# One-hand cutter for plastic pipe, up to 2 inch

**Who and why**
- Plumbers, irrigation fitters and home users, who cut PVC, CPVC, PEX and PE pipe on site.
- Saws are slow and leave burrs. We want a hand-held cutter that shears the pipe when its handles are squeezed.

**What it must do**
- Take pipe from 1/2 inch (21.3 mm outside) to 2 inch Schedule 40 (60.3 mm outside, 3.9 mm wall, ASTM D1785).
- Put 2,500 N on the point of the cutting edge for a squeeze of 300 N at the middle of the grip.
- Sever the largest pipe in 20 squeezes or fewer.
- Cut square within 2 mm across a 2 inch pipe, ready for a glued socket.
- Let the user abandon a cut at any point and take the pipe out.
- Lock shut for the tool bag, with the edge at least 1 mm below any surface a finger can rest on. The hand that holds the tool can free the lock.
- Take a new blade on site without tools.

**Limits**
- Closed: 300 mm long and 130 mm wide at most.
- Mass: 700 g at most.
- No lasting bend after a 300 N squeeze.
- Used outdoors, wet and among plastic chips, and put away wet. The edge must not rust.

**Business**
- 40,000 a year, sold through a retail chain.
- Factory cost: USD 9 or less, for a shelf price near USD 30.

**Maker**
- A general hand-tool firm with its own press shop, machining, grinding, moulding and assembly. Its regular suppliers do casting, forging, extrusion, sintering, springs, laser cutting, welding, heat treatment, plating and painting.

**Design reasoning**

## What 300 N of hand has to do

The largest pipe sets the jaw. Its seat has a radius of 30 mm, and a swinging blade with its point 39.2 mm from its bolt can pass right through. To let the pipe in, the blade opens 94°, so the point travels 39.2 × 1.64 = 64 mm.

The brief asks for 2,500 N from 300 N, a ratio of 8.3. In one squeeze the hand would have to travel 64 × 8.3 = 530 mm. No hand does that. At about 55 mm of hand travel a squeeze, the cut needs at least ten squeezes, so the blade must be fed in steps and held between them.

## Where the handle turns

| Layout | Force at the point for 300 N | Verdict |
|---|---|---|
| Plain shear, handle fixed to the blade | In a 300 mm tool the hand sits about 160 mm from the bolt: 300 × 160 / 39.2 = 1,220 N | Too weak, and one squeeze cannot cover 94° |
| Ratchet, handle turning on the blade bolt | The same 1,220 N | Steps solved, force not |
| Ratchet, handle on its own pivot with a short crank | 2,340 to 2,970 N | Chosen |

The handle's pivot lies 62 mm from the bolt. A pawl pin 13.2 mm from the pivot pushes the drive pawl against teeth on the blade's tail. The hand acts 99.5 mm from the pivot.

- Start of the working stroke: 300 × 99.5 / 13.0 × 39.9 / 39.2 = 2,340 N.
- End of the squeeze: 300 × 99.5 / 12.05 × 47.0 / 39.2 = 2,970 N.

The middle figures are the levers of the pawl's thrust about the pivot and the bolt. A shorter crank pushes harder but feeds less. I keep 13.2 mm because it moves the pawl 9.4° round the blade, 1.6 tooth pitches, which leaves room for play and wear. The price is a weak start to each squeeze. So the grips must reach further down, on longer necks, to put the hand 99.5 × 2,500 / 2,340 = 106.3 mm from the pivot, or 106.3 / 0.9 = 118 mm if friction takes a tenth; they then spread wider.

## Teeth, pawls and letting go

The pitch is 5.85°, and 17 teeth give 16 steps. The pawls' noses (R0.95) seat in round gullets (R1), and the flanks are undercut by about 4° (0.3° round the bolt), so load draws the pawls in. Beyond the last tooth the drive pawl slides on a plain land, so the handles still close when the cut is done.

Pawl thrust peaks at 300 × 99.5 / 12.05 = 2.5 kN. The pawl pin is 5.88 mm thick and carries half on each side, 5.5 mm from the middle of the handle's wall: 1,240 × 5.5 / 20 = 340 MPa, and 340 × 118 / 99.5 = 403 MPa with the longer grips. That calls for hardened steel.

Abandoning a cut needs both pawls out. A separate release lever would add a part and a second control. Instead the handle does it: it rests 29° open against the holding pawl's tails, and a pull to 40° tips both pawls clear. The holding pawl's spring gives 1.3 Nm at rest, so the pull starts at about 13 N and a handle that is let go stops there. The blade spring then opens the jaw.

## A body that opens along the blade

A one-piece casting would need a core 3.6 mm thick reaching more than 50 mm in, for the blade's slot. Side plates of steel would need separate posts, stops and pipe seats, which the cost aim does not favour. Two die-cast aluminium shells, split on the blade's middle plane, form the posts and stops in the casting. Walls and ribs are mostly 2 mm, with 4.5 mm behind the pipe seat.

Four screws enter from the rear. Two spigots, 75 mm apart, line the shells up; one socket is a slot, 0.25 mm longer each way, to take the castings' scatter.

The pipe bears on two bare cradles, one each side of the blade, because it would scrape paint off the jaw. Their inner faces leave the 2.5 mm blade 0.15 mm a side and steer it square.

## Shut, locked, and a new blade

The shut edge lies inside the slot between the cradles. An acetal latch in the handle's tail hooks behind an undercut catch in the fixed grip. A firm squeeze drives it up a sloping rib and out, so the holding hand is enough. A small spring presses on its hub with 18 N, and friction keeps it where it is put.

The blade turns on a shouldered bolt. Its hexagon head sits in a pocket, and a knurled nut locks on the shoulder, finger tight, without pinching the blade.

## Pieces and how they are made

At 40,000 a year, dies and press tools pay. Cost also decides that the pins run greased in the reamed castings, without bushes.

| Piece | Material | Process | What it asks |
|---|---|---|---|
| Shells | Aluminium A380 | Die cast, reamed, powder coated | Draft of 1.5° outside and 3° inside, cored bosses, masked bores and blade faces |
| Cradles | A380 | Die cast, tumbled | The same draft as their nest |
| Handle | A380 | Die cast with one slide, drilled, coated | Channel widens toward its open side |
| Blade | Stainless 420 | Blanked, reamed, teeth milled, hardened, ground | Round gullets, a hole to locate it for milling |
| Pawls | Steel C45 | Blanked, folded, reamed, hardened, nose ground, zinc plated | 3 mm inside bends in 2 mm sheet |
| Bolt, two pins | 23MnB4 | Cold headed, thread or grooves rolled, hardened, blackened | Small heads |
| Sleeve | Mild steel | Cut from tube, reamed, plated | Plain ends |
| Three torsion springs | Spring steel | Wound, stress relieved | Coils clear of their posts |
| Latch | Acetal | Moulded | Parting on its middle plane |
| Latch spring | Stainless 304 | Coiled | Closed ends |

Bought: four 3.5 × 19 tapping screws, M4 high knurled nut (DIN 466), wave washer (DIN 137), two E-clips (DIN 6799) and a 3 × 24 dowel.

## Order of assembly

1. Set the drive pawl and its spring in the handle, then the pawl pin and clip. Nest the holding pawl, with its spring and sleeve, round the drive pawl.
2. Put the blade spring on its post in the rear shell and wind it behind a second post.
3. Lay in the rear cradle, the blade (open, so that the spring does not load it) and the front cradle.
4. Add the front shell, bolt, screws, washer and nut.
5. Slide the handle in from the side and up, then fit the pivot pin and clip.
6. Fit the latch, its spring and the dowel. Grease, try the feed and release, and make a trial cut.

## Against the brief

| Target | Verdict |
|---|---|
| 21.3 to 60.3 mm pipe | Met: the largest lies 1.5 mm clear of the open edge |
| 2,500 N from 300 N | Missed over at least the first two fifths of the working stroke (from 2,340 N); 2,970 N at its end, with friction left out |
| 20 squeezes | Met: 16 full squeezes |
| Square within 2 mm | To be tested |
| Abandon a cut | To be tested in a half-cut pipe: a pull past the handle's rest frees both pawls, but only a light spring then draws the blade out, and must be made stronger if the blade sticks |
| Locks shut, edge 1 mm below | Lock missed: a hard squeeze in the bag can free it. Edge met: about 1.5 mm |
| Lock freed by the holding hand | Met now by a firm squeeze; to be tested by thumb once the sloping rib has gone |
| Blade without tools | Met: one nut |
| 300 × 130 mm | Met: about 270 × 117 mm, and 270 + 118 − 99.5 = 289 mm long with the longer grips |
| 700 g | Met by the model at 620 g; to be weighed again with the longer grips and thicker parts |
| No lasting bend at 300 N | Missed once the grips are longer, unless the handle's pivot eye is thicker: I estimate up to 146 MPa there now, but 146 × 118 / 99.5 = 173 with the longer grips, where A380 yields at 160. To be tested on the thicker eye |
| Edge does not rust | To be tested; stainless chosen for it |
| Used wet and among chips, put away wet | Missed: the three torsion springs are bare steel, and the bolt, pins and bought fasteners only blackened. They would rust, so they need a zinc flake coat, and the dowel must be stainless. Whether chips jam the teeth is to be tested |
| USD 9 | Not costed; served by net-shape castings, pressed pawls and no bushes, but pieces, assembly and all changes are still to be priced |

Trade-offs I accept, but for those that name a change:

- Castings and holding pawl have no reserve for a two-handed squeeze. On the longer grips that could put 2 × 173 = 346 MPa on the pivot eye and snap it in the hand: the eye, the shells round the pivot and the holding pawl must be thicker, which widens the body there and adds mass.
- The grips measure almost 100 mm over their outer faces at rest, and (118 − 99.5) × sin 29° = 9 mm more once they are longer, wide for a small hand, because the handle must open about 26° to gain a tooth. This stays open: a finer pitch, down to 94 / 20 = 4.7°, would need less opening and must be worked out, then tried in small hands.
- The handle's return spring is weak, only a little above the handle's own weight at full opening. The longer handle weighs more, and further out, so the drive pawl's spring must be stronger; whether the handle then opens by itself is to be tested.
- An opening in the back leaves the holding pawl's spring exposed to dirt. Besides its coat it needs a cover there, unless a wet trial among chips shows that it works without.
- A hard squeeze in the bag can unlatch the handles, though the blade stays shut on its pawl. A snag could then pull them past their rest and bare the edge: the sloping rib must go, and the latch move to where the holding hand's thumb can push it out.
- The front cradle lies loose until the front shell is on.

These changes, the rustproofing and the longer grips are not in the model that follows yet, and must be made and tested before release.

design.py (build123d, millimetres) builds the pieces and their assembly, and ends with product, the parts list, where each made piece names the folder of its shop programs. Its other words: bodies: what moves as one, the first standing still; joins: how the copies of a body hold; joints: a tree, each at 0 in the pose drawn; after: joints that move first; holds_by: the pair that keeps a setting, or hand, or load; stops: copies that meet at the end of a range; followers: pushed along until they touch; springs: their two ends; order: each copy with the way it comes from, and how far; show: about six seconds of the product at work; stands: false if it is held, hung or bolted down; pushed: stays until it is moved on; yearly: how many are made in a year; spec: the ratings, loads, sizes and flows of such a product; turn: leaves its place by turning.

FILE: design.py
"""Ratcheting cutter for plastic pipe to 2 inch."""
from functools import cache
from math import cos, radians, sin, tan

from build123d import *


def polar(r, angle, about=(0, 0)):
    return about[0] + r * cos(radians(angle)), about[1] + r * sin(radians(angle))


def tooth(root, out=0):
    """The corners of a ratchet tooth: a round gullet that seats the pawls, and an undercut flank that keeps them in."""
    return [(*polar(ROOT_R + out, root), GULLET_R), (*polar(TIP_R + out, root - UNDERCUT), 0.5), (*polar(TIP_R + out, root - UNDERCUT + LAND), 0.7)]


# Flat pieces lie in XY about the blade bolt, with Z out of the blade's middle plane. Outlines are (x, y, corner radius).
BOLT, PIVOT, PAWL_PIN, LATCH_PIN = (0, 0), (-58, -22.5), (-56, -35.5), (-24.2, -172.2)
BOLT_HEIGHT = 178
UP = (Align.CENTER, Align.CENTER, Align.MIN)
DRAFT, CORE_DRAFT, WALL, RIB, CORNER_R, ROOT_ROUND = 1.5, 3, 2, 2, 1.5, 0.8
STEP, STEP_SLOPE = 1, 55  # raised panel and grip pads
PLAY = 0.12  # comes off pins and bolt

# Travel, in degrees
SQUEEZE, UNHOOK, REST, RELEASE = 2, 0.3, 29, 40  # handle
BLADE_SHUT, BLADE_OPEN, LATCH_DROP, DRIVE_SWING = -1, 94, 23.5, [-40.2, 3]
OVERRUN, FALL_BACK = 0.5, 0.7  # of the blade: past each pitch at the end of a squeeze, and short of it on the holding pawl
MID_GRIP, HAND_FORCE = (-37.5, -122), 300

# Shells
SHELL_HALF, SHELL_ROUND, EDGE_ROUND = 15.5, 4, 1  # thickness
SEAT = [(6, 85, 0), (-23.6, 73.1, 10), (-25.9, 21.4, 9), (6, 5, 4), (9, 11.5, 0)]
NEST = [(10, 86.6, 0), *SEAT[1:-1], (11, 15.8, 0)]  # has the cradle's own draft, so that the whole back of the cradle bears
HOOK_BACK = [(-64.5, -31.4, 0), (-67.7, -29, 4.5), (-67.7, 7, 130), (-61.9, 64.2, 24), (-30, 87.8, 75), (3.5, 92.4, 8)]
GRIP_BACK = [(35.5, 7.8, 0), (50, -27.3, 9), (7, -69.6, 45), (9.2, -128, 400), (6, -175.5, 9), (-8.2, -175.5, 0), (-8.2, -47.8, 8)]
SHELL = HOOK_BACK + SEAT + GRIP_BACK
SHELL_STOCK = HOOK_BACK + [(6.8, 82.6), (-21, 70), (-22, 24), (4, 12.2)] + GRIP_BACK  # before the nest is taken out
SHELL_BACKS, SHELL_FRONTS = [(-67, -10), (42, -8)], [(-40, -38), (22, 10)]  # a point by each run of rounded edges
PANEL = [(-36.6, -9), (60, -38), (60, 60), (-36.6, 60)]
PANEL_FADE = (12, 58)  # between these heights its step runs out
GRIP_PAD = [(-12, -86), (-12, -185), (14, -185), (14, -108)]
FLOOR = SHELL_HALF - WALL
SEAT_WALL, HOOK_FLOOR, HOOK_FROM = 4.5, SHELL_HALF - 3.5, 72  # the hook takes the whole cut
LUGS = [(-30.7, 68), (-31.5, 55)]  # above the way by which the blade comes out
GRIP_SCREWS, RIB_PITCH = [(2.5, -63), (0.3, -138)], 25
SCREWS = LUGS + GRIP_SCREWS
BOSS_D, HUB_D, SCREW_SEAT = 10.5, 13, 7
SPIGOT_D, SPIGOT_H = 7, 1.5  # round the grip screws; they line the shells up
SOCKET_D, SOCKET_H = SPIGOT_D + PLAY, SPIGOT_H + 0.3
SOCKET_SLIP = 0.25  # each way: the far socket is a slot toward the near one, which takes up the castings' scatter
PILOT_D, PILOT_DEPTH, CLEAR_D, HEAD_ROOM_D = 3.2, 13, 4, 7.8  # cored for ST3.5 screws
HOOK_RIBS = [(LUGS[0], (-44, 81)), (LUGS[1], (-66, 48)), ((-19, 74), (-25, 89)), ((-9.5, 79), (-12.5, 93)), ((-24, 27), (-69, 22))]
GRIP_RIBS = [((-12, y), (20, y)) for y in range(GRIP_SCREWS[0][1], GRIP_SCREWS[1][1] - 1, -RIB_PITCH)]
LOW_RIBS, LOW_RIB_W = [(-26, -41), (45, -21), (-68, 4)], 2.5  # from the hub
HORN_STOPS, HORN_STOP_W = [((-38, -6), (-38, 0)), ((-34, -37), (-28, -39.5))], 6
BLADE_ROOM, GUIDE, PAWL_ROOM, PIVOT_PAD = 1.8, 1.4, 8.8, 12.3  # from the middle plane
# The wall runs on round the teeth. Its end stops the blade both ways: at the sector's edge, and in the spine's notch
BLADE_STOP, BLADE_STOP_W = ((43, -11.5), (42.5, -18.5)), 5
SLOT = [(-27, 74), (-25, 83), (-10, 85), (60, 85), (60, -12.3), (41.6, -11), (40.5, -17.3), (44.9, -20.4), (46.3, -26),
        (27.4, -58.7, 53), (-10.2, -52.1), (-56, -55), (-56, 18), (-40, 48), (-27, 52)]  # 0.5 clear of spine and teeth, for coat and play
PAWL_POCKET = [(-72, -13), (-61, -13), (-22, -38), (-22, -50), (-72, -50)]
HORN_ROOM = [(12, 38.7), (35, 38.7), (35, 15), (35, -7), (35, -28.7), (25.5, -28.7)]  # about the pivot; its ends stop the handle
EAR_POCKET = [(-72, -12.3), (-63.8, -19.2), *(polar(*p, PIVOT) for p in HORN_ROOM), (-33.5, -44), (-33.5, -50), (-72, -50)]
CLIP_NOTCH = (PAWL_PIN, (-68, -33.3))  # the pawl pin's clip swings in it
LATCH_RAMP = ((-8, -160.7), (6, -165.8))  # a rib that turns the latch out at a full squeeze
LATCH_SLOT, SLOT_HALF = [(-10, -161), (-4, -163.1), (-4, -178), (-10, -178)], 2.2
CATCH, CATCH_HALF = [(-10, -169.3), (-7.4, -170.8), (-6.3, -170.8), (-6.9, -168), (0, -168), (8, -172.5), (8, -178), (-10, -178)], 4.6  # undercut
GUIDE_D, PIVOT_PAD_D = 11, 11
SPRING_POST, SPRING_POST_D = polar(14.5, 292), 8  # carries the blade spring
PARK_POST, POST_D = (-13.7, -24.1), 5.5  # for the blade spring's leg
LEG_POST = (-56.2, -3)  # for the holding pawl spring's leg; it stands outside the teeth and runs from shell to shell

# Cradles
JAW = [(0.2, 12, 10), (-20.7, 29, 30), (-17.7, 69, 10), (8, 79.6, 2)]
CRADLE = [(*SEAT[0][:2], 1.2), *SEAT[1:-1], (*SEAT[-1][:2], 1.2), *JAW]
CRADLE_HALF, CRADLE_GAP, CRADLE_ROUND = 17, 0.1, 0.5  # the gap is filled by the powder coat
LUG = [(-20, 73.5), (-36.5, 73.5, 5), (-36.5, 49.5, 5), (-21, 49.5)]  # only keeps the cradle in its nest
LUG_TOP, LUG_PLAY, SPACER_D = 3.5, 0.3, 8

# Handle
HANDLE_HALF, HANDLE_ROUND = 12, 3.6  # thickness
HANDLE_BACK = [(-68.2, -24.5, 0), (-68.2, -45.5, 13), (-33.8, -76.5, 42), (-38.2, -131, 350), (-36.6, -167, 30), (-33.5, -178, 5), (-21, -178, 0)]
HORN = [(*polar(r, angle, PIVOT), 1.5) for r, angle in ((22.5, 12), (33, 12), (33, 36), (11, 36))]
HANDLE = HANDLE_BACK + [(-18.2, -49.6, 3), (-36, -44, 3), (-38, -36, 3), *HORN, (-64.5, -16, 6), (-64.5, -24.5, 0)]
HANDLE_BACKS, HANDLE_FRONTS = [(-68, -30)], [(-19, -100)]
HANDLE_PAD = [(-14, -88), (-42, -110), (-42, -185), (-14, -185)]
LEDGE = (-62.2, -39.2)  # its corner; tips the drive pawl out after the holding pawl
TAIL_WALL = [(-31.6, -175.9, 3), (10, -176.9)]  # stops the latch both ways
CHANNEL = [(-72, 0, 0), (-72, -24.1, 0), (-65.5, -24.5, 0), (-65.5, LEDGE[1] + 0.2, 0), (*LEDGE, 0), (LEDGE[0], -47.3, 4),
           (-31.3, -75.5, 44), (-35.6, -131, 350), (-34, -166.5, 25), *TAIL_WALL, (10, 3, 0)]
CHANNEL_HALF, SLIDE_DRAFT = 8.9, 1.3  # at the pivot
PIN_HOLE, LATCH_PIN_D, LATCH_FIT = 6, 3, 0.02
LATCH_HOLE = LATCH_PIN_D - LATCH_FIT

# Blade
BLADE_T, BORE = 2.5, 6
BEVELS = [(0.2, 4.35), (0, 18)]  # height at the edge and angle, of the wide facets and of the honed edge
HEEL_ANGLE = 123.7
HEEL, POINT = polar(12.2, HEEL_ANGLE), polar(39.2, HEEL_ANGLE)
TIP = (POINT[0], 80.5)  # inside the hook
EDGE = [HEEL, POINT, (TIP[0], TIP[1] + 10)]
TEETH, ROOT_R, TIP_R, GULLET_R = 17, 48.9, 52.5, 1
PITCH, LAST_TOOTH, UNDERCUT, LAND = 5.85, 235, 0.3, 1  # degrees
SECTOR, IDLE_R = (221, 334.5), 51  # after the last tooth the drive pawl idles on a plain land
RATCHET = [corner for k in range(TEETH) for corner in tooth(LAST_TOOTH + k * PITCH)]
SPRING_FLANK = [(*polar(ROOT_R, SECTOR[1]), 1), (*polar(33, 340), 2)]  # the blade spring leans on it
SPINE = [(38, 0, 10), (22.6, 36.5, 7), (7.9, 41.3, 2.6), (7.9, 47.3, 2.6), (15, 47.7, 0.5), (7.5, 65, 80), (-4.2, 82.5, 2)]
BLADE = [(*TIP, 0), (*POINT, 0), (*polar(10, HEEL_ANGLE), 1.5), (*polar(13, 185), 6), (*polar(17, SECTOR[0]), 5),
         (*polar(IDLE_R, SECTOR[0]), 1.5), (*polar(IDLE_R, LAST_TOOTH - 3.2), 1), *RATCHET, *SPRING_FLANK, *SPINE]
WINDOWS, WINDOW_D = [polar(30, 255), polar(30, 303)], 20  # lighten the sector
TOOLING_HOLE = polar(40, 279)  # locates the blade while its teeth are cut

# Pawls: channels whose web lies on z = 0 and ends at x = 0 in a round nose, between a chisel below and a rake above but for their tips
SHEET, BEND_R, PAWL_STOCK = 2, 3, 50
NOSE_R, RAKE = 0.95, 60
NOSE = (-NOSE_R, 1.5)  # its centre
DRIVE_INSIDE, DRIVE_WEB, DRIVE_CHISEL, DRIVE_RAKE_L, DRIVE_EYE, DRIVE_LEAN = 8, 16, 28, 6, (-25.7, 10.8), 8.5
DRIVE_TOE = (-34, 14.6, 1.2)  # lands on the flat of the handle's ledge, which lifts the nose 2 clear of the teeth
DRIVE_CHEEK = [(-18.5, 12.8, 3), (-23, 15.8, 5), (-31.2, 17.2, 1.2), DRIVE_TOE, (-31.1, 11.7, 1), (-31.1, 5.1, 5.5), (-DRIVE_WEB, 6, 0.9)]
HOLD_INSIDE, HOLD_WEB, HOLD_CHISEL, HOLD_RAKE_L, HOLD_EYE, HOLD_LEAN = 12.6, 10, 45, 27, (-28.2, 28), 10.5
HOLD_CHEEK = [(-24.3, 34.6, 7), (-34.6, 36.2, 1.5), (-37.5, 33.3, 1), (-34.9, 30.9, 1), (-35.4, 24.3, 6.5), (-HOLD_WEB, 9, 2)]
SLEEVE_D, SLEEVE_L = 8, 17
DRIVE_BORE, HOLD_BORE = PIN_HOLE, SLEEVE_D + 0.1
HOOK_HOLE = ((-17.6, 21.6), 3)  # for the holding pawl spring

# Latch: a thumb pushes it in from the tail by its wide pad, whose end hooks behind the catch
LATCH_HOOK = [(-6.1, -171.4, 0), (-6.6, -168.8, 0.3), (-5.2, -168.8, 0.5), (-1.6, -171.2, 1), (-3.2, -173.4, 1)]  # with a lead-in
LATCH_HEEL = [(-29.5, -176.2, 1), (-29.5, -172.5, 1)]  # rests on the handle's tail wall
LATCH = [(-25.5, -169.6, 1), (-19.6, -167.8, 0.5), (-19, -165, 1), (-7.9, -162.6, 1), (-4, -172.5, 0), (-22.5, -173.5, 0), (-24.2, -175, 0), *LATCH_HEEL]
THUMB_PAD = [(-23.5, -171.4, 0), *LATCH_HOOK, (-23.5, -174.8, 0)]
LATCH_T, THUMB_PAD_W, LATCH_HUB_D, LATCH_BORE = 3.4, 8, 6, LATCH_PIN_D + 0.15
LATCH_HALF = CHANNEL_HALF + (LATCH_PIN[0] - LATCH_HUB_D / 2 - PIVOT[0]) * tan(radians(SLIDE_DRAFT))  # the channel at the hub
COIL_WIRE, COIL_D, COIL_TURNS, COIL_L, COIL_FREE = 0.7, 5, 3, 5.2, 7.2  # presses the hub with 18 N, so the latch stays where it is put

# Bolt, pins and their keepers
HEX_AF, HEX_ROUND, HEX_H, HEX_TURN, HEX_SEAT = 8, 9.4, 3.5, -12, SHELL_HALF - 2
END_FLOAT, HEX_PLAY = 0.5, 0.2  # room for the powder coat
THREAD_D, THREAD_PITCH, NUT_BOSS_D, NUT_D, NUT_BOSS_H, NUT_H = 4, 0.7, 8, 16, 6, 9.5  # DIN 466 M4, the high type
WASHER_D, WASHER_BORE, WASHER_T, WASHER_GAP = 9, 4.3, 0.5, 0.8  # DIN 137 M4
SHANK_L = 2 * HEX_SEAT + END_FLOAT  # the nut locks against its shoulder and cannot pinch the blade
BOLT_L = SHANK_L + WASHER_GAP + NUT_H
HEAD_D, HEAD_H = 7, 1
GROOVE_D, GROOVE_W, PIN_END, CLIP_D, CLIP_T = 5, 0.75, 1.2, 11, 0.7  # DIN 6799 5, for 6 mm pins
PIVOT_GRIP, PAWL_GRIP = 2 * SHELL_HALF + END_FLOAT, 2 * HANDLE_HALF + END_FLOAT
SCREW_D, SCREW_L, DOWEL_L = 3.5, 19, 24

# Torsion springs: wire, coil radius, lead, first leg, wrap, second leg, hook (radius, length, tip), and how far they are wound past their seats
DRIVE_SPRING = (1.1, 3.9, 1.15, 9, 1935, 16.5, None, 85)  # also spreads the handles
HOLD_SPRING = (2.5, 5.6, 2.55, 21, 1059, 7.9, (3.2, 2, 0), 21)  # also the handle's rest: it checks a handle that is let go
BLADE_SPRING = (0.9, 5, 1.1, 14, 3082, 26.5, (2, 1.8, 4), 190)  # stays in the rear shell, on its park post, when the blade is changed
CROOK = 40  # its hook leans so far back and its tip as far forward: a V that sits astride the blade's edge
DRIVE_LEG, HOLD_LEG, BLADE_LEG = 168.2, 22.5, 75.2  # how each first leg is turned
DRIVE_COIL_Z, HOLD_COIL_Z, BLADE_COIL_Z = 3.1, 4.4, 0.5 - FLOOR


def outline(corners):
    """A face from its corners, each with a radius or none."""
    with BuildSketch() as sketch:
        with BuildLine():
            FilletPolyline([c[:2] for c in corners], radius=[(*c, 0)[2] for c in corners], close=True)
        make_face()
    return sketch.face()


def bar(start, end, width):
    """The outline of a rib with round ends."""
    with BuildSketch() as sketch:
        SlotCenterPoint((Vector(start) + Vector(end)) / 2, end, width)
    return sketch.face()


def rise(shape, z0, z1, taper=0, floor_round=0, mode=Mode.ADD):
    """Extrudes faces from z0 up to z1, with draft, in the part that is being built."""
    for face in shape.faces():
        with BuildPart() as prism:
            extrude(face.moved(Pos(Z=z0)), z1 - z0, dir=(0, 0, 1))
            if taper:
                draft(prism.faces().sort_by(Axis.Z)[1:-1], Plane.XY.offset(z0), taper)
            if floor_round:
                fillet(prism.edges().group_by(Axis.Z)[-1], floor_round)
        add(prism.part, mode=mode)


def pegs(places, d, z0, z1, taper=0, mode=Mode.ADD):
    """Round bosses or holes, d across at z0, that narrow toward z1."""
    r0, r1 = d / 2, d / 2 - abs(z1 - z0) * tan(radians(taper))
    with Locations(*[Pos(*p, z0) * Rot(X=180 * (z1 < z0)) for p in places]):
        Cone(r0, r1, abs(z1 - z0), align=UP, mode=mode) if taper else Cylinder(r0, abs(z1 - z0), align=UP, mode=mode)


def slab(corners, height, back_round, backs, fronts):
    """One side of a casting: drafted, well rounded along its backs and eased along its fronts. A point picks each run of edges."""
    with BuildPart() as part:
        rise(outline(corners), 0, height, DRAFT)
        for points, radius in ((backs, back_round), (fronts, EDGE_ROUND)):
            fillet([part.edges().sort_by_distance((*p, height))[0] for p in points], radius)
    return part.part


def field(body, corners, face):
    """The part of a thicker body that stands on a face as a raised field with sloping sides."""
    with BuildPart() as part:
        extrude(outline(corners).moved(Pos(Z=face)), SHELL_ROUND + STEP, dir=(0, 0, 1), both=True)
        draft(part.faces().sort_by(Axis.Z)[1:-1], Plane.XY.offset(face), STEP_SLOPE)
        add(body, mode=Mode.INTERSECT)
    return part.part


@cache
def shell_blank():
    """The outside of a shell."""
    low, high = (slab(SHELL_STOCK, h, SHELL_ROUND, SHELL_BACKS, SHELL_FRONTS) for h in (SHELL_HALF, SHELL_HALF + STEP))
    with BuildPart() as part:
        add(field(high, PANEL, SHELL_HALF))
        split(bisect_by=Plane((0, PANEL_FADE[1], SHELL_HALF), z_dir=(0, STEP, PANEL_FADE[1] - PANEL_FADE[0])), keep=Keep.BOTTOM)
        add(low)
        add(field(high, GRIP_PAD, SHELL_HALF))
    return part.part


@cache
def shell():
    """What both shells have in common."""
    seat_wall = offset(outline(NEST), SEAT_WALL)
    with BuildSketch() as pockets:
        add(outline(SHELL))
        offset(amount=-WALL)
        add(seat_wall, mode=Mode.SUBTRACT)
        with Locations(*SCREWS):
            Circle(BOSS_D / 2, mode=Mode.SUBTRACT)
        Circle(HUB_D / 2, mode=Mode.SUBTRACT)
        add([bar(*rib, RIB) for rib in (*HOOK_RIBS, *GRIP_RIBS, LATCH_RAMP)], mode=Mode.SUBTRACT)
        add(bar(*BLADE_STOP, BLADE_STOP_W), mode=Mode.SUBTRACT)
    *cells, bay = pockets.faces().sort_by(SortBy.AREA)
    cells += (bay - [bar(BOLT, end, LOW_RIB_W) for end in LOW_RIBS] - [bar(*stop, HORN_STOP_W) for stop in HORN_STOPS]).faces()
    bay, *cells = (offset(offset(pocket, -CORNER_R), CORNER_R) for pocket in (bay, *cells))
    lug_room = offset(outline(LUG), LUG_PLAY)
    with BuildPart() as part:
        add(shell_blank())
        rise(outline(NEST), 0, CRADLE_HALF, DRAFT, mode=Mode.SUBTRACT)
        for cell in cells:
            rise(cell, 0, HOOK_FLOOR if cell.center().Y > HOOK_FROM else FLOOR, CORE_DRAFT, ROOT_ROUND, Mode.SUBTRACT)
        rise(bay, 0, PAWL_ROOM, CORE_DRAFT, mode=Mode.SUBTRACT)
        for room, depth in ((SLOT, BLADE_ROOM), (PAWL_POCKET, PAWL_ROOM), (EAR_POCKET, FLOOR), (LATCH_SLOT, SLOT_HALF), (CATCH, CATCH_HALF)):
            rise(outline(room), 0, depth, CORE_DRAFT, mode=Mode.SUBTRACT)
        rise(lug_room, 0, LUG_TOP, DRAFT, mode=Mode.SUBTRACT)
        pegs([BOLT], GUIDE_D, BLADE_ROOM, GUIDE, CORE_DRAFT)
        pegs([PIVOT], PIVOT_PAD_D, FLOOR, PIVOT_PAD, CORE_DRAFT)
        pegs([LEG_POST], POST_D, FLOOR, 0, CORE_DRAFT)
        pegs([BOLT], BORE, 0, SHELL_HALF + STEP, mode=Mode.SUBTRACT)
        pegs([PIVOT], PIN_HOLE, 0, SHELL_HALF, mode=Mode.SUBTRACT)
    return part.part


def make_front_shell():
    near, far = GRIP_SCREWS[0], Vector(GRIP_SCREWS[1])
    slip = SOCKET_SLIP * (far - near).normalized()
    with BuildPart() as part:
        add(shell())
        with BuildSketch(mode=Mode.PRIVATE) as pocket:
            RegularPolygon(HEX_AF / 2 + HEX_PLAY, 6, major_radius=False, rotation=HEX_TURN)
        rise(pocket.sketch, HEX_SEAT, SHELL_HALF + STEP, -DRAFT, mode=Mode.SUBTRACT)
        pegs([near], SOCKET_D, 0, SOCKET_H, DRAFT, Mode.SUBTRACT)
        rise(bar(far - slip, far + slip, SOCKET_D), 0, SOCKET_H, DRAFT, mode=Mode.SUBTRACT)
        pegs(SCREWS, CLEAR_D + 0.2, 0, LUG_TOP, DRAFT, Mode.SUBTRACT)
        pegs(SCREWS, PILOT_D, LUG_TOP, PILOT_DEPTH, 1, Mode.SUBTRACT)
    return part.part


def make_rear_shell():
    with BuildPart() as part:
        add(shell())
        rise(bar(*CLIP_NOTCH, CLIP_D + 1.4), PIVOT_PAD, SHELL_HALF, CORE_DRAFT, mode=Mode.SUBTRACT)
        pegs([SPRING_POST], SPRING_POST_D, FLOOR, BLADE_ROOM, CORE_DRAFT)
        pegs([PARK_POST], POST_D, FLOOR, BLADE_ROOM, CORE_DRAFT)
        pegs(GRIP_SCREWS, SPIGOT_D, 0, -SPIGOT_H, DRAFT)
        pegs(SCREWS, HEAD_ROOM_D, SHELL_HALF + STEP, SCREW_SEAT, DRAFT, Mode.SUBTRACT)
        pegs(SCREWS, CLEAR_D + 0.3, -SPIGOT_H, SCREW_SEAT, DRAFT, Mode.SUBTRACT)
        pegs([BOLT], WASHER_D + 0.8, SHELL_HALF + STEP, HEX_SEAT, DRAFT, Mode.SUBTRACT)
    return mirror(part.part, Plane.XY)

def make_front_cradle():
    with BuildSketch() as rim:
        add(outline(CRADLE))
        offset(amount=-CRADLE_GAP)
    with BuildPart() as part:
        rise(rim.sketch, 0, CRADLE_HALF, DRAFT, CRADLE_ROUND)
        split(bisect_by=Plane.XY.offset(GUIDE))
        rise(outline(LUG), GUIDE, LUG_TOP, DRAFT)
        pegs(LUGS, SPACER_D, GUIDE, 0, DRAFT)
        pegs(LUGS, CLEAR_D, 0, LUG_TOP, DRAFT, Mode.SUBTRACT)
    return part.part


def make_rear_cradle():
    return mirror(make_front_cradle(), Plane.XY)


def handle_blank():
    """The outside of the handle."""
    low, high = (slab(HANDLE, h, HANDLE_ROUND, HANDLE_BACKS, HANDLE_FRONTS) for h in (HANDLE_HALF, HANDLE_HALF + STEP))
    with BuildPart() as part:
        add(low)
        add(field(high, HANDLE_PAD, HANDLE_HALF))
        mirror(about=Plane.XY)
    return part.part

def channel():
    """The room in the handle, which widens toward its open side."""
    with BuildPart() as part:
        rise(outline(CHANNEL), 0, HANDLE_HALF)
        split(bisect_by=Plane((*PIVOT, CHANNEL_HALF), z_dir=(-tan(radians(SLIDE_DRAFT)), 0, 1)), keep=Keep.BOTTOM)
        fillet([e for e in part.faces().sort_by(Axis.Z)[-1].edges() if e.center().Y < LEDGE[1] - 1 and e.center().X < 0], ROOT_ROUND)
        mirror(about=Plane.XY)
    return part.part


def make_handle():
    with BuildPart() as part:
        add(handle_blank())
        add(channel(), mode=Mode.SUBTRACT)
        pegs([PIVOT, PAWL_PIN], PIN_HOLE, -SHELL_HALF, SHELL_HALF, mode=Mode.SUBTRACT)
        pegs([LATCH_PIN], LATCH_HOLE, -SHELL_HALF, SHELL_HALF, mode=Mode.SUBTRACT)
    return part.part


def bevel(edge_z, angle):
    """What the wheel takes off the front of the blade along both facets."""
    high = BLADE_T / 2 + 0.1
    with BuildPart() as part:
        with BuildLine():
            Polyline(EDGE)
        across = Plane(origin=(*HEEL, 0), x_dir=(*polar(1, HEEL_ANGLE - 90), 0), z_dir=(*polar(-1, HEEL_ANGLE), 0))
        with BuildSketch(across):
            Polygon((-1, edge_z - tan(radians(angle))), ((high - edge_z) / tan(radians(angle)), high), (-1, high), align=None)
        sweep(transition=Transition.RIGHT)
    return part.part


def make_blade():
    with BuildPart() as part:
        rise(outline(BLADE), -BLADE_T / 2, BLADE_T / 2)
        pegs([BOLT, TOOLING_HOLE], BORE, -BLADE_T, BLADE_T, mode=Mode.SUBTRACT)
        pegs(WINDOWS, WINDOW_D, -BLADE_T, BLADE_T, mode=Mode.SUBTRACT)
        for ground in (bevel(*b) for b in BEVELS):
            add([ground, ground.mirror(Plane.XY)], mode=Mode.SUBTRACT)
    return part.part


def nose(chisel, rake_length):
    """The front corners of a pawl, seen from the side: heel, tip and top of the rake."""
    tip = polar(NOSE_R / sin(radians(RAKE + chisel) / 2), (chisel - RAKE) / 2, NOSE)
    return [(tip[0] - tip[1] / tan(radians(chisel)), 0, 0), (*tip, NOSE_R), (*polar(rake_length, 180 - RAKE, tip), 2)]


def pawl(inside, front, cheek, holes):
    with BuildPart() as part:
        with BuildSketch(Plane.YZ):
            RectangleRounded(inside + 2 * SHEET, PAWL_STOCK, BEND_R + SHEET, align=(Align.CENTER, Align.MIN))
            with Locations((0, SHEET)):
                RectangleRounded(inside, PAWL_STOCK, BEND_R, align=(Align.CENTER, Align.MIN), mode=Mode.SUBTRACT)
        extrude(amount=PAWL_STOCK, both=True)
        with BuildSketch(Plane.XZ):
            add(outline([(cheek[-1][0], 0), *front, *cheek]))
            for place, d in holes:
                with Locations(place):
                    Circle(d / 2, mode=Mode.SUBTRACT)
        extrude(amount=inside, both=True, mode=Mode.INTERSECT)
    return part.part


def make_drive_pawl():
    return pawl(DRIVE_INSIDE, nose(DRIVE_CHISEL, DRIVE_RAKE_L), DRIVE_CHEEK, [(DRIVE_EYE, DRIVE_BORE)])


def make_holding_pawl():
    return pawl(HOLD_INSIDE, nose(HOLD_CHISEL, HOLD_RAKE_L), HOLD_CHEEK, [(HOLD_EYE, HOLD_BORE), HOOK_HOLE])


def make_sleeve():
    with BuildPart() as part:
        Cylinder(SLEEVE_D / 2, SLEEVE_L)
        Hole(PIN_HOLE / 2)
    return part.part


def make_latch():
    with BuildPart() as part:
        rise(outline(LATCH), 0, LATCH_T / 2, DRAFT)
        rise(outline(THUMB_PAD), 0, THUMB_PAD_W / 2, DRAFT)
        mirror(about=Plane.XY)
        for end in (LATCH_HALF, COIL_L - LATCH_HALF):
            pegs([LATCH_PIN], LATCH_HUB_D, 0, end, 1)
            pegs([LATCH_PIN], LATCH_BORE + 0.15, end, 0, 0.5, Mode.SUBTRACT)
    return part.part


def turned(profile):
    """A round piece from its corners (radius, z)."""
    with BuildPart() as part:
        with BuildSketch(Plane.XZ):
            add(outline(profile))
        revolve(axis=Axis.Z)
    return part.part


def pin(grip):
    r, end = (PIN_HOLE - PLAY) / 2, -grip - GROOVE_W - PIN_END
    return turned([(0, HEAD_H), (HEAD_D / 2, HEAD_H, 0.5), (HEAD_D / 2, 0), (r, 0, 0.2), (r, -grip), (GROOVE_D / 2, -grip),
                   (GROOVE_D / 2, -grip - GROOVE_W), (r, -grip - GROOVE_W), (r, end, 0.8), (0, end)])


def make_pivot_pin():
    return pin(PIVOT_GRIP)


def make_pawl_pin():
    return pin(PAWL_GRIP)


def make_blade_bolt():
    r, t = (BORE - PLAY) / 2, THREAD_D / 2
    with BuildPart() as part:
        add(turned([(0, HEX_H), (HEX_AF / 2, HEX_H), (HEX_ROUND / 2, HEX_H - 0.4), (HEX_ROUND / 2, 0), (r, 0, 0.2), (r, -SHANK_L),
                    (t, -SHANK_L), (t, 0.5 - BOLT_L), (t - 0.5, -BOLT_L), (0, -BOLT_L)]))
        with BuildSketch():
            Circle(HEX_ROUND)
            RegularPolygon(HEX_AF / 2, 6, major_radius=False, mode=Mode.SUBTRACT)
        extrude(amount=HEX_H, mode=Mode.SUBTRACT)
    return part.part


def make_blade_nut():  # its rim is knurled
    return turned([(THREAD_D / 2, 0), (NUT_BOSS_D / 2, 0), (NUT_BOSS_D / 2, NUT_BOSS_H), (NUT_D / 2, NUT_BOSS_H), (NUT_D / 2, NUT_H), (THREAD_D / 2, NUT_H)])


def ring(d, bore, height):
    with BuildPart() as part:
        Cylinder(d / 2, height, align=UP)
        Hole(bore / 2)
    return part.part


def make_lock_washer():  # its waves fill WASHER_GAP
    return ring(WASHER_D, WASHER_BORE, WASHER_T)


def make_latch_spring():
    return ring(COIL_D, COIL_D - 2 * COIL_WIRE, COIL_L)


def make_screw():  # its head has a cross recess
    r = SCREW_D / 2
    return turned([(0, 2.9), (2.25, 2.9), (3.3, 1.6), (3.3, 0), (r, 0), (r, 2.8 - SCREW_L), (0.35, -SCREW_L), (0, -SCREW_L)])


def make_clip():  # it grips on three lobes
    with BuildPart() as part:
        with BuildSketch():
            Circle(CLIP_D / 2)
            Circle(GROOVE_D / 2, mode=Mode.SUBTRACT)
            Rectangle(CLIP_D, 0.82 * GROOVE_D, align=(Align.MIN, Align.CENTER), mode=Mode.SUBTRACT)
        extrude(amount=CLIP_T)
    return part.part


def make_latch_pin():
    with BuildPart() as part:
        Cylinder(LATCH_PIN_D / 2, DOWEL_L, align=UP)
        chamfer(part.edges().filter_by(GeomType.CIRCLE), 0.3)
    return part.part


def spring_path(spring):
    """A torsion spring's middle line. The first leg runs along +Y onto the coil; the second may end in a hook along +Z, which a tip makes into a crook."""
    _, r, lead, first, wrap, second, hook, _ = spring
    bend, length, tip = hook or (0, 0, 0)
    up, out = polar(1, CROOK if tip else 0)
    lap = bend * out / up
    with BuildLine() as path:
        Line((r, -first, 0), (r, 0, 0))
        coil = Helix(lead, lead * wrap / 360, r)
        knee = coil @ 1 + Vector(polar(second + bend, wrap + 90))
        top = knee + Vector(*polar(-out, wrap), up) * (bend + length + lap)
        ends = [top, top + Vector(*polar(out, wrap), up) * (lap + tip)] if tip else [top]
        FilletPolyline(coil @ 1, knee, *ends, radius=bend) if hook else Line(coil @ 1, knee)
    return path.wire()


def torsion_spring(spring):
    path = spring_path(spring)
    with BuildPart() as part:
        with BuildSketch(Plane(path @ 0, z_dir=path % 0)):
            Circle(spring[0] / 2)
        sweep(path=path)
    return part.part


def make_holding_spring():
    return torsion_spring(HOLD_SPRING)


def make_drive_spring():
    return torsion_spring(DRIVE_SPRING)


def make_blade_spring():
    return torsion_spring(BLADE_SPRING)


UPRIGHT = Pos(Z=BOLT_HEIGHT) * Rot(X=90)
OVER = Rot(X=180)


def at(place=BOLT, z=0, turn=0):
    return UPRIGHT * Pos(*place, z) * Rot(Z=turn)


def point(place, z=0):
    return list(at(place, z).position)


def on_pin(place, eye, lean):
    return at(place, 0, lean) * Rot(X=-90) * Pos(-eye[0], 0, -eye[1])


HOLD_SPRING_AT = at(PIVOT, HOLD_COIL_Z, HOLD_LEG) * OVER
DRIVE_SPRING_AT = at(PAWL_PIN, DRIVE_COIL_Z, DRIVE_LEG) * OVER
BLADE_SPRING_AT = at(SPRING_POST, BLADE_COIL_Z, BLADE_LEG)
HOOK_AT = list((HOLD_SPRING_AT * Pos(spring_path(HOLD_SPRING) @ 1)).position)


def legs(copy, place, spring, first, second):
    path = spring_path(spring)
    return {"copy": copy, "from": [first, list((place * Pos(path @ 0)).position)], "to": [second, list((place * Pos(path @ 1)).position)]}


if __name__ == "__main__":
    screw, clip = make_screw(), make_clip()
    assembly = Compound(children=[
        at() * make_front_shell(),  # Front shell-1
        at() * make_rear_shell(),  # Rear shell-1
        at() * make_front_cradle(),  # Front cradle-1
        at() * make_rear_cradle(),  # Rear cradle-1
        *[at(place, -SCREW_SEAT) * OVER * screw for place in SCREWS],  # Shell screw
        at() * make_blade(),  # Blade-1
        at(BOLT, HEX_SEAT, HEX_TURN) * make_blade_bolt(),  # Blade bolt-1
        at(BOLT, HEX_SEAT - SHANK_L) * OVER * make_lock_washer(),  # Lock washer-1
        at(BOLT, HEX_SEAT - SHANK_L - WASHER_GAP) * OVER * make_blade_nut(),  # Blade nut-1
        BLADE_SPRING_AT * make_blade_spring(),  # Blade spring-1
        at() * make_handle(),  # Handle-1
        at(PIVOT, SHELL_HALF) * make_pivot_pin(),  # Pivot pin-1
        at(PIVOT, SHELL_HALF - PIVOT_GRIP) * OVER * clip,  # E-clip-1
        at(PIVOT) * make_sleeve(),  # Sleeve-1
        on_pin(PIVOT, HOLD_EYE, HOLD_LEAN) * make_holding_pawl(),  # Holding pawl-1
        HOLD_SPRING_AT * make_holding_spring(),  # Holding pawl spring-1
        at(PAWL_PIN, HANDLE_HALF) * make_pawl_pin(),  # Pawl pin-1
        at(PAWL_PIN, HANDLE_HALF - PAWL_GRIP) * OVER * clip,  # E-clip-2
        on_pin(PAWL_PIN, DRIVE_EYE, DRIVE_LEAN) * make_drive_pawl(),  # Drive pawl-1
        DRIVE_SPRING_AT * make_drive_spring(),  # Drive pawl spring-1
        at() * make_latch(),  # Latch-1
        at(LATCH_PIN, -LATCH_HALF) * make_latch_spring(),  # Latch spring-1
        at(LATCH_PIN, -DOWEL_L / 2) * make_latch_pin(),  # Latch pin-1
    ])

BLUE, BLACK = "#2a68b8 paint", "blackened steel"
FRONT, REAR, ACROSS = [0, -1, 0], [0, 1, 0], [0, 1, 0]
product = {
    "name": "Ratcheting plastic pipe cutter",
    "yearly": 40000,
    "pieces": {
        "Front shell": {"folder": "front_shell", "material": "aluminium A380", "finish": BLUE},
        "Rear shell": {"folder": "rear_shell", "material": "aluminium A380", "finish": BLUE},
        "Front cradle": {"folder": "front_cradle", "material": "aluminium A380", "finish": "aluminium"},
        "Rear cradle": {"folder": "rear_cradle", "material": "aluminium A380", "finish": "aluminium"},
        "Handle": {"folder": "handle", "material": "aluminium A380", "finish": BLUE},
        "Blade": {"folder": "blade", "material": "stainless steel 420", "finish": "stainless steel"},
        "Blade bolt": {"folder": "blade_bolt", "material": "bolt steel 23MnB4", "finish": BLACK},
        "Pivot pin": {"folder": "pivot_pin", "material": "bolt steel 23MnB4", "finish": BLACK},
        "Pawl pin": {"folder": "pawl_pin", "material": "bolt steel 23MnB4", "finish": BLACK},
        "Sleeve": {"folder": "sleeve", "material": "mild steel S235", "finish": "zinc steel"},
        "Drive pawl": {"folder": "drive_pawl", "material": "steel C45", "finish": "zinc steel"},
        "Holding pawl": {"folder": "holding_pawl", "material": "steel C45", "finish": "zinc steel"},
        "Holding pawl spring": {"folder": "holding_spring", "material": "spring steel", "finish": "steel"},
        "Drive pawl spring": {"folder": "drive_spring", "material": "spring steel", "finish": "steel"},
        "Blade spring": {"folder": "blade_spring", "material": "spring steel", "finish": "steel"},
        "Latch": {"folder": "latch", "material": "acetal (POM)", "finish": "black plastic"},
        "Latch spring": {"folder": "latch_spring", "material": "stainless steel 304", "finish": "stainless steel"},
        "Latch pin": {"bought": "ISO2338 3x24", "finish": BLACK},
        "Shell screw": {"bought": "TAPPING 3.5x19", "finish": BLACK},
        "Blade nut": {"bought": "DIN 466 M4 knurled nut, high type", "material": "steel", "finish": BLACK,
                      "threads": [{"male": False, "d": THREAD_D, "pitch": THREAD_PITCH, "from": [0, 0, 0], "to": [0, 0, NUT_H]}]},
        "Lock washer": {"bought": "DIN137 M4", "finish": BLACK},
        "E-clip": {"bought": "DIN6799 5", "finish": BLACK},
    },
    "bodies": {
        "body": ["Front shell-1"],
        "handle": ["Handle-1", "Pawl pin-1", "E-clip-2", "Latch pin-1", "Latch spring-1"],
        "blade": ["Blade-1"],
        "drive pawl": ["Drive pawl-1"],
        "holding pawl": ["Holding pawl-1"],
        "latch": ["Latch-1"],
    },
    "joins": [["Latch pin-1", "Handle-1", "press"]],
    "joints": [
        {"name": "handle", "type": "hinge", "on": "body", "moves": "handle", "at": point(PIVOT), "axis": ACROSS, "range": [-SQUEEZE, RELEASE],
         "after": {"latch": LATCH_DROP}},
        {"name": "latch", "type": "hinge", "on": "handle", "moves": "latch", "at": point(LATCH_PIN), "axis": ACROSS, "range": [0, LATCH_DROP],
         "after": {"handle": -UNHOOK}, "holds_by": ["Latch spring-1", "Latch-1"]},
        # Only opening needs the handle at RELEASE; the ratchet shuts the blade from any tooth
        {"name": "blade", "type": "hinge", "on": "body", "moves": "blade", "at": point(BOLT), "axis": ACROSS, "range": [BLADE_SHUT, BLADE_OPEN],
         "after": {"latch": LATCH_DROP, "handle": RELEASE}, "holds_by": ["Holding pawl-1", "Blade-1"]},
        {"name": "drive pawl", "type": "hinge", "on": "handle", "moves": "drive pawl", "at": point(PAWL_PIN), "axis": ACROSS, "range": DRIVE_SWING},
        {"name": "holding pawl", "type": "hinge", "on": "body", "moves": "holding pawl", "at": point(PIVOT), "axis": ACROSS, "range": [-1, RELEASE - REST]},
    ],
    "stops": [
        {"joint": "handle", "at": -SQUEEZE, "between": ["Handle-1", "Front shell-1"]},
        {"joint": "handle", "at": RELEASE, "between": ["Handle-1", "Front shell-1"]},
        {"joint": "blade", "at": BLADE_OPEN, "between": ["Blade-1", "Front shell-1"]},
        {"joint": "blade", "at": BLADE_SHUT, "between": ["Blade-1", "Front shell-1"]},
        {"joint": "latch", "at": LATCH_DROP, "between": ["Latch-1", "Handle-1"]},
    ],
    "followers": [
        {"joint": "drive pawl", "between": ["Drive pawl-1", "Blade-1", "Handle-1"], "toward": -1},
        {"joint": "blade", "between": ["Blade-1", "Drive pawl-1"], "pushed": True},  # its spring also pulls it back onto a pawl
        {"joint": "holding pawl", "between": ["Holding pawl-1", "Blade-1", "Handle-1"], "toward": -1},
    ],
    "springs": [
        legs("Holding pawl spring-1", HOLD_SPRING_AT, HOLD_SPRING, "body", "holding pawl"),
        legs("Drive pawl spring-1", DRIVE_SPRING_AT, DRIVE_SPRING, "handle", "drive pawl"),
        legs("Blade spring-1", BLADE_SPRING_AT, BLADE_SPRING, "body", "blade"),
    ],
    "order": [
        {"group": "feed", "steps": [
            {"put": ["Handle-1"]},
            {"group": "drive", "steps": [{"put": ["Drive pawl-1"]}, {"put": ["Drive pawl spring-1"], "from": [-1, 0, 0], "travel": 30}]},
            {"put": ["@drive"], "from": [1, 0, 0], "travel": 60},
            {"put": ["Pawl pin-1"], "from": FRONT, "travel": 30},
            {"put": ["E-clip-2"], "from": [-1, 0, 0], "travel": 20},
            {"group": "hold", "steps": [
                {"put": ["Holding pawl-1"]},
                {"put": ["Holding pawl spring-1"], "turn": {"at": HOOK_AT, "axis": ACROSS, "angle": 110}, "path": [[0, -3, 0], [20, 0, 20]]},
                {"put": ["Sleeve-1"], "from": FRONT, "travel": 20}]},
            {"put": ["@hold"], "path": [[6, 0, 1.2], [20, 0, 40]]}]},
        # The blade spring is wound between a rib and its park post in the rear shell; the blade is laid in open, so the shells close unloaded
        {"put": ["Rear shell-1"]},
        {"put": ["Blade spring-1"], "from": FRONT, "travel": 20},
        {"put": ["Rear cradle-1"], "from": FRONT, "travel": 20},
        {"put": ["Blade-1"], "turn": {"at": point(BOLT), "axis": ACROSS, "angle": 5}, "from": FRONT, "travel": 20},
        {"put": ["Front cradle-1"], "from": FRONT, "travel": 20},
        {"put": ["Front shell-1"], "from": FRONT, "travel": 30},
        {"put": ["Blade bolt-1"], "from": FRONT, "travel": 45},
        {"put": [f"Shell screw-{k + 1}" for k in range(len(SCREWS))], "from": REAR, "travel": 30},
        {"put": ["Lock washer-1"], "from": REAR, "travel": 15},
        {"put": ["Blade nut-1"], "from": REAR, "travel": 15},
        {"put": ["@feed"], "path": [[-2, 0, -3], [0, 0, -11], [-45, 0, -15]]},
        {"put": ["Pivot pin-1"], "from": FRONT, "travel": 35},
        {"put": ["E-clip-1"], "from": [-1, 0, 0], "travel": 20},
        {"put": ["Latch-1"], "turn": {"at": point(LATCH_PIN), "axis": ACROSS, "angle": 25}, "path": [[10, 0, -2], [0, 0, -30]]},
        {"put": ["Latch spring-1"], "path": [[8, 0, 0], [0, 0, -20]]},
        {"put": ["Latch pin-1"], "from": FRONT, "travel": 25},
    ],
    "show": [
        {"move": {"handle": -UNHOOK}, "seconds": 0.1},
        {"move": {"latch": LATCH_DROP}, "seconds": 0.4},
        {"move": {"handle": RELEASE}, "seconds": 0.5},
        {"move": {"blade": BLADE_OPEN}, "seconds": 0.4},
        *({"move": move, "seconds": 0.15} for k in range(TEETH - 1, 0, -1)
          for move in ({"handle": REST, "blade": min(k * PITCH + FALL_BACK, BLADE_OPEN)}, {"handle": -SQUEEZE, "blade": (k - 1) * PITCH - OVERRUN})),
        {"move": {"handle": -UNHOOK, "blade": 0}, "seconds": 0.1},
        {"move": {"latch": 0}, "seconds": 0.4},
        {"move": {"handle": 0}, "seconds": 0.1},
    ],
    "stands": False,
    "spec": {"size": [116, None, 270], "grams": 620, "loads": [{"on": "Handle-1", "newtons": HAND_FORCE, "way": [1, 0, 0], "at": point(MID_GRIP)}]},
}
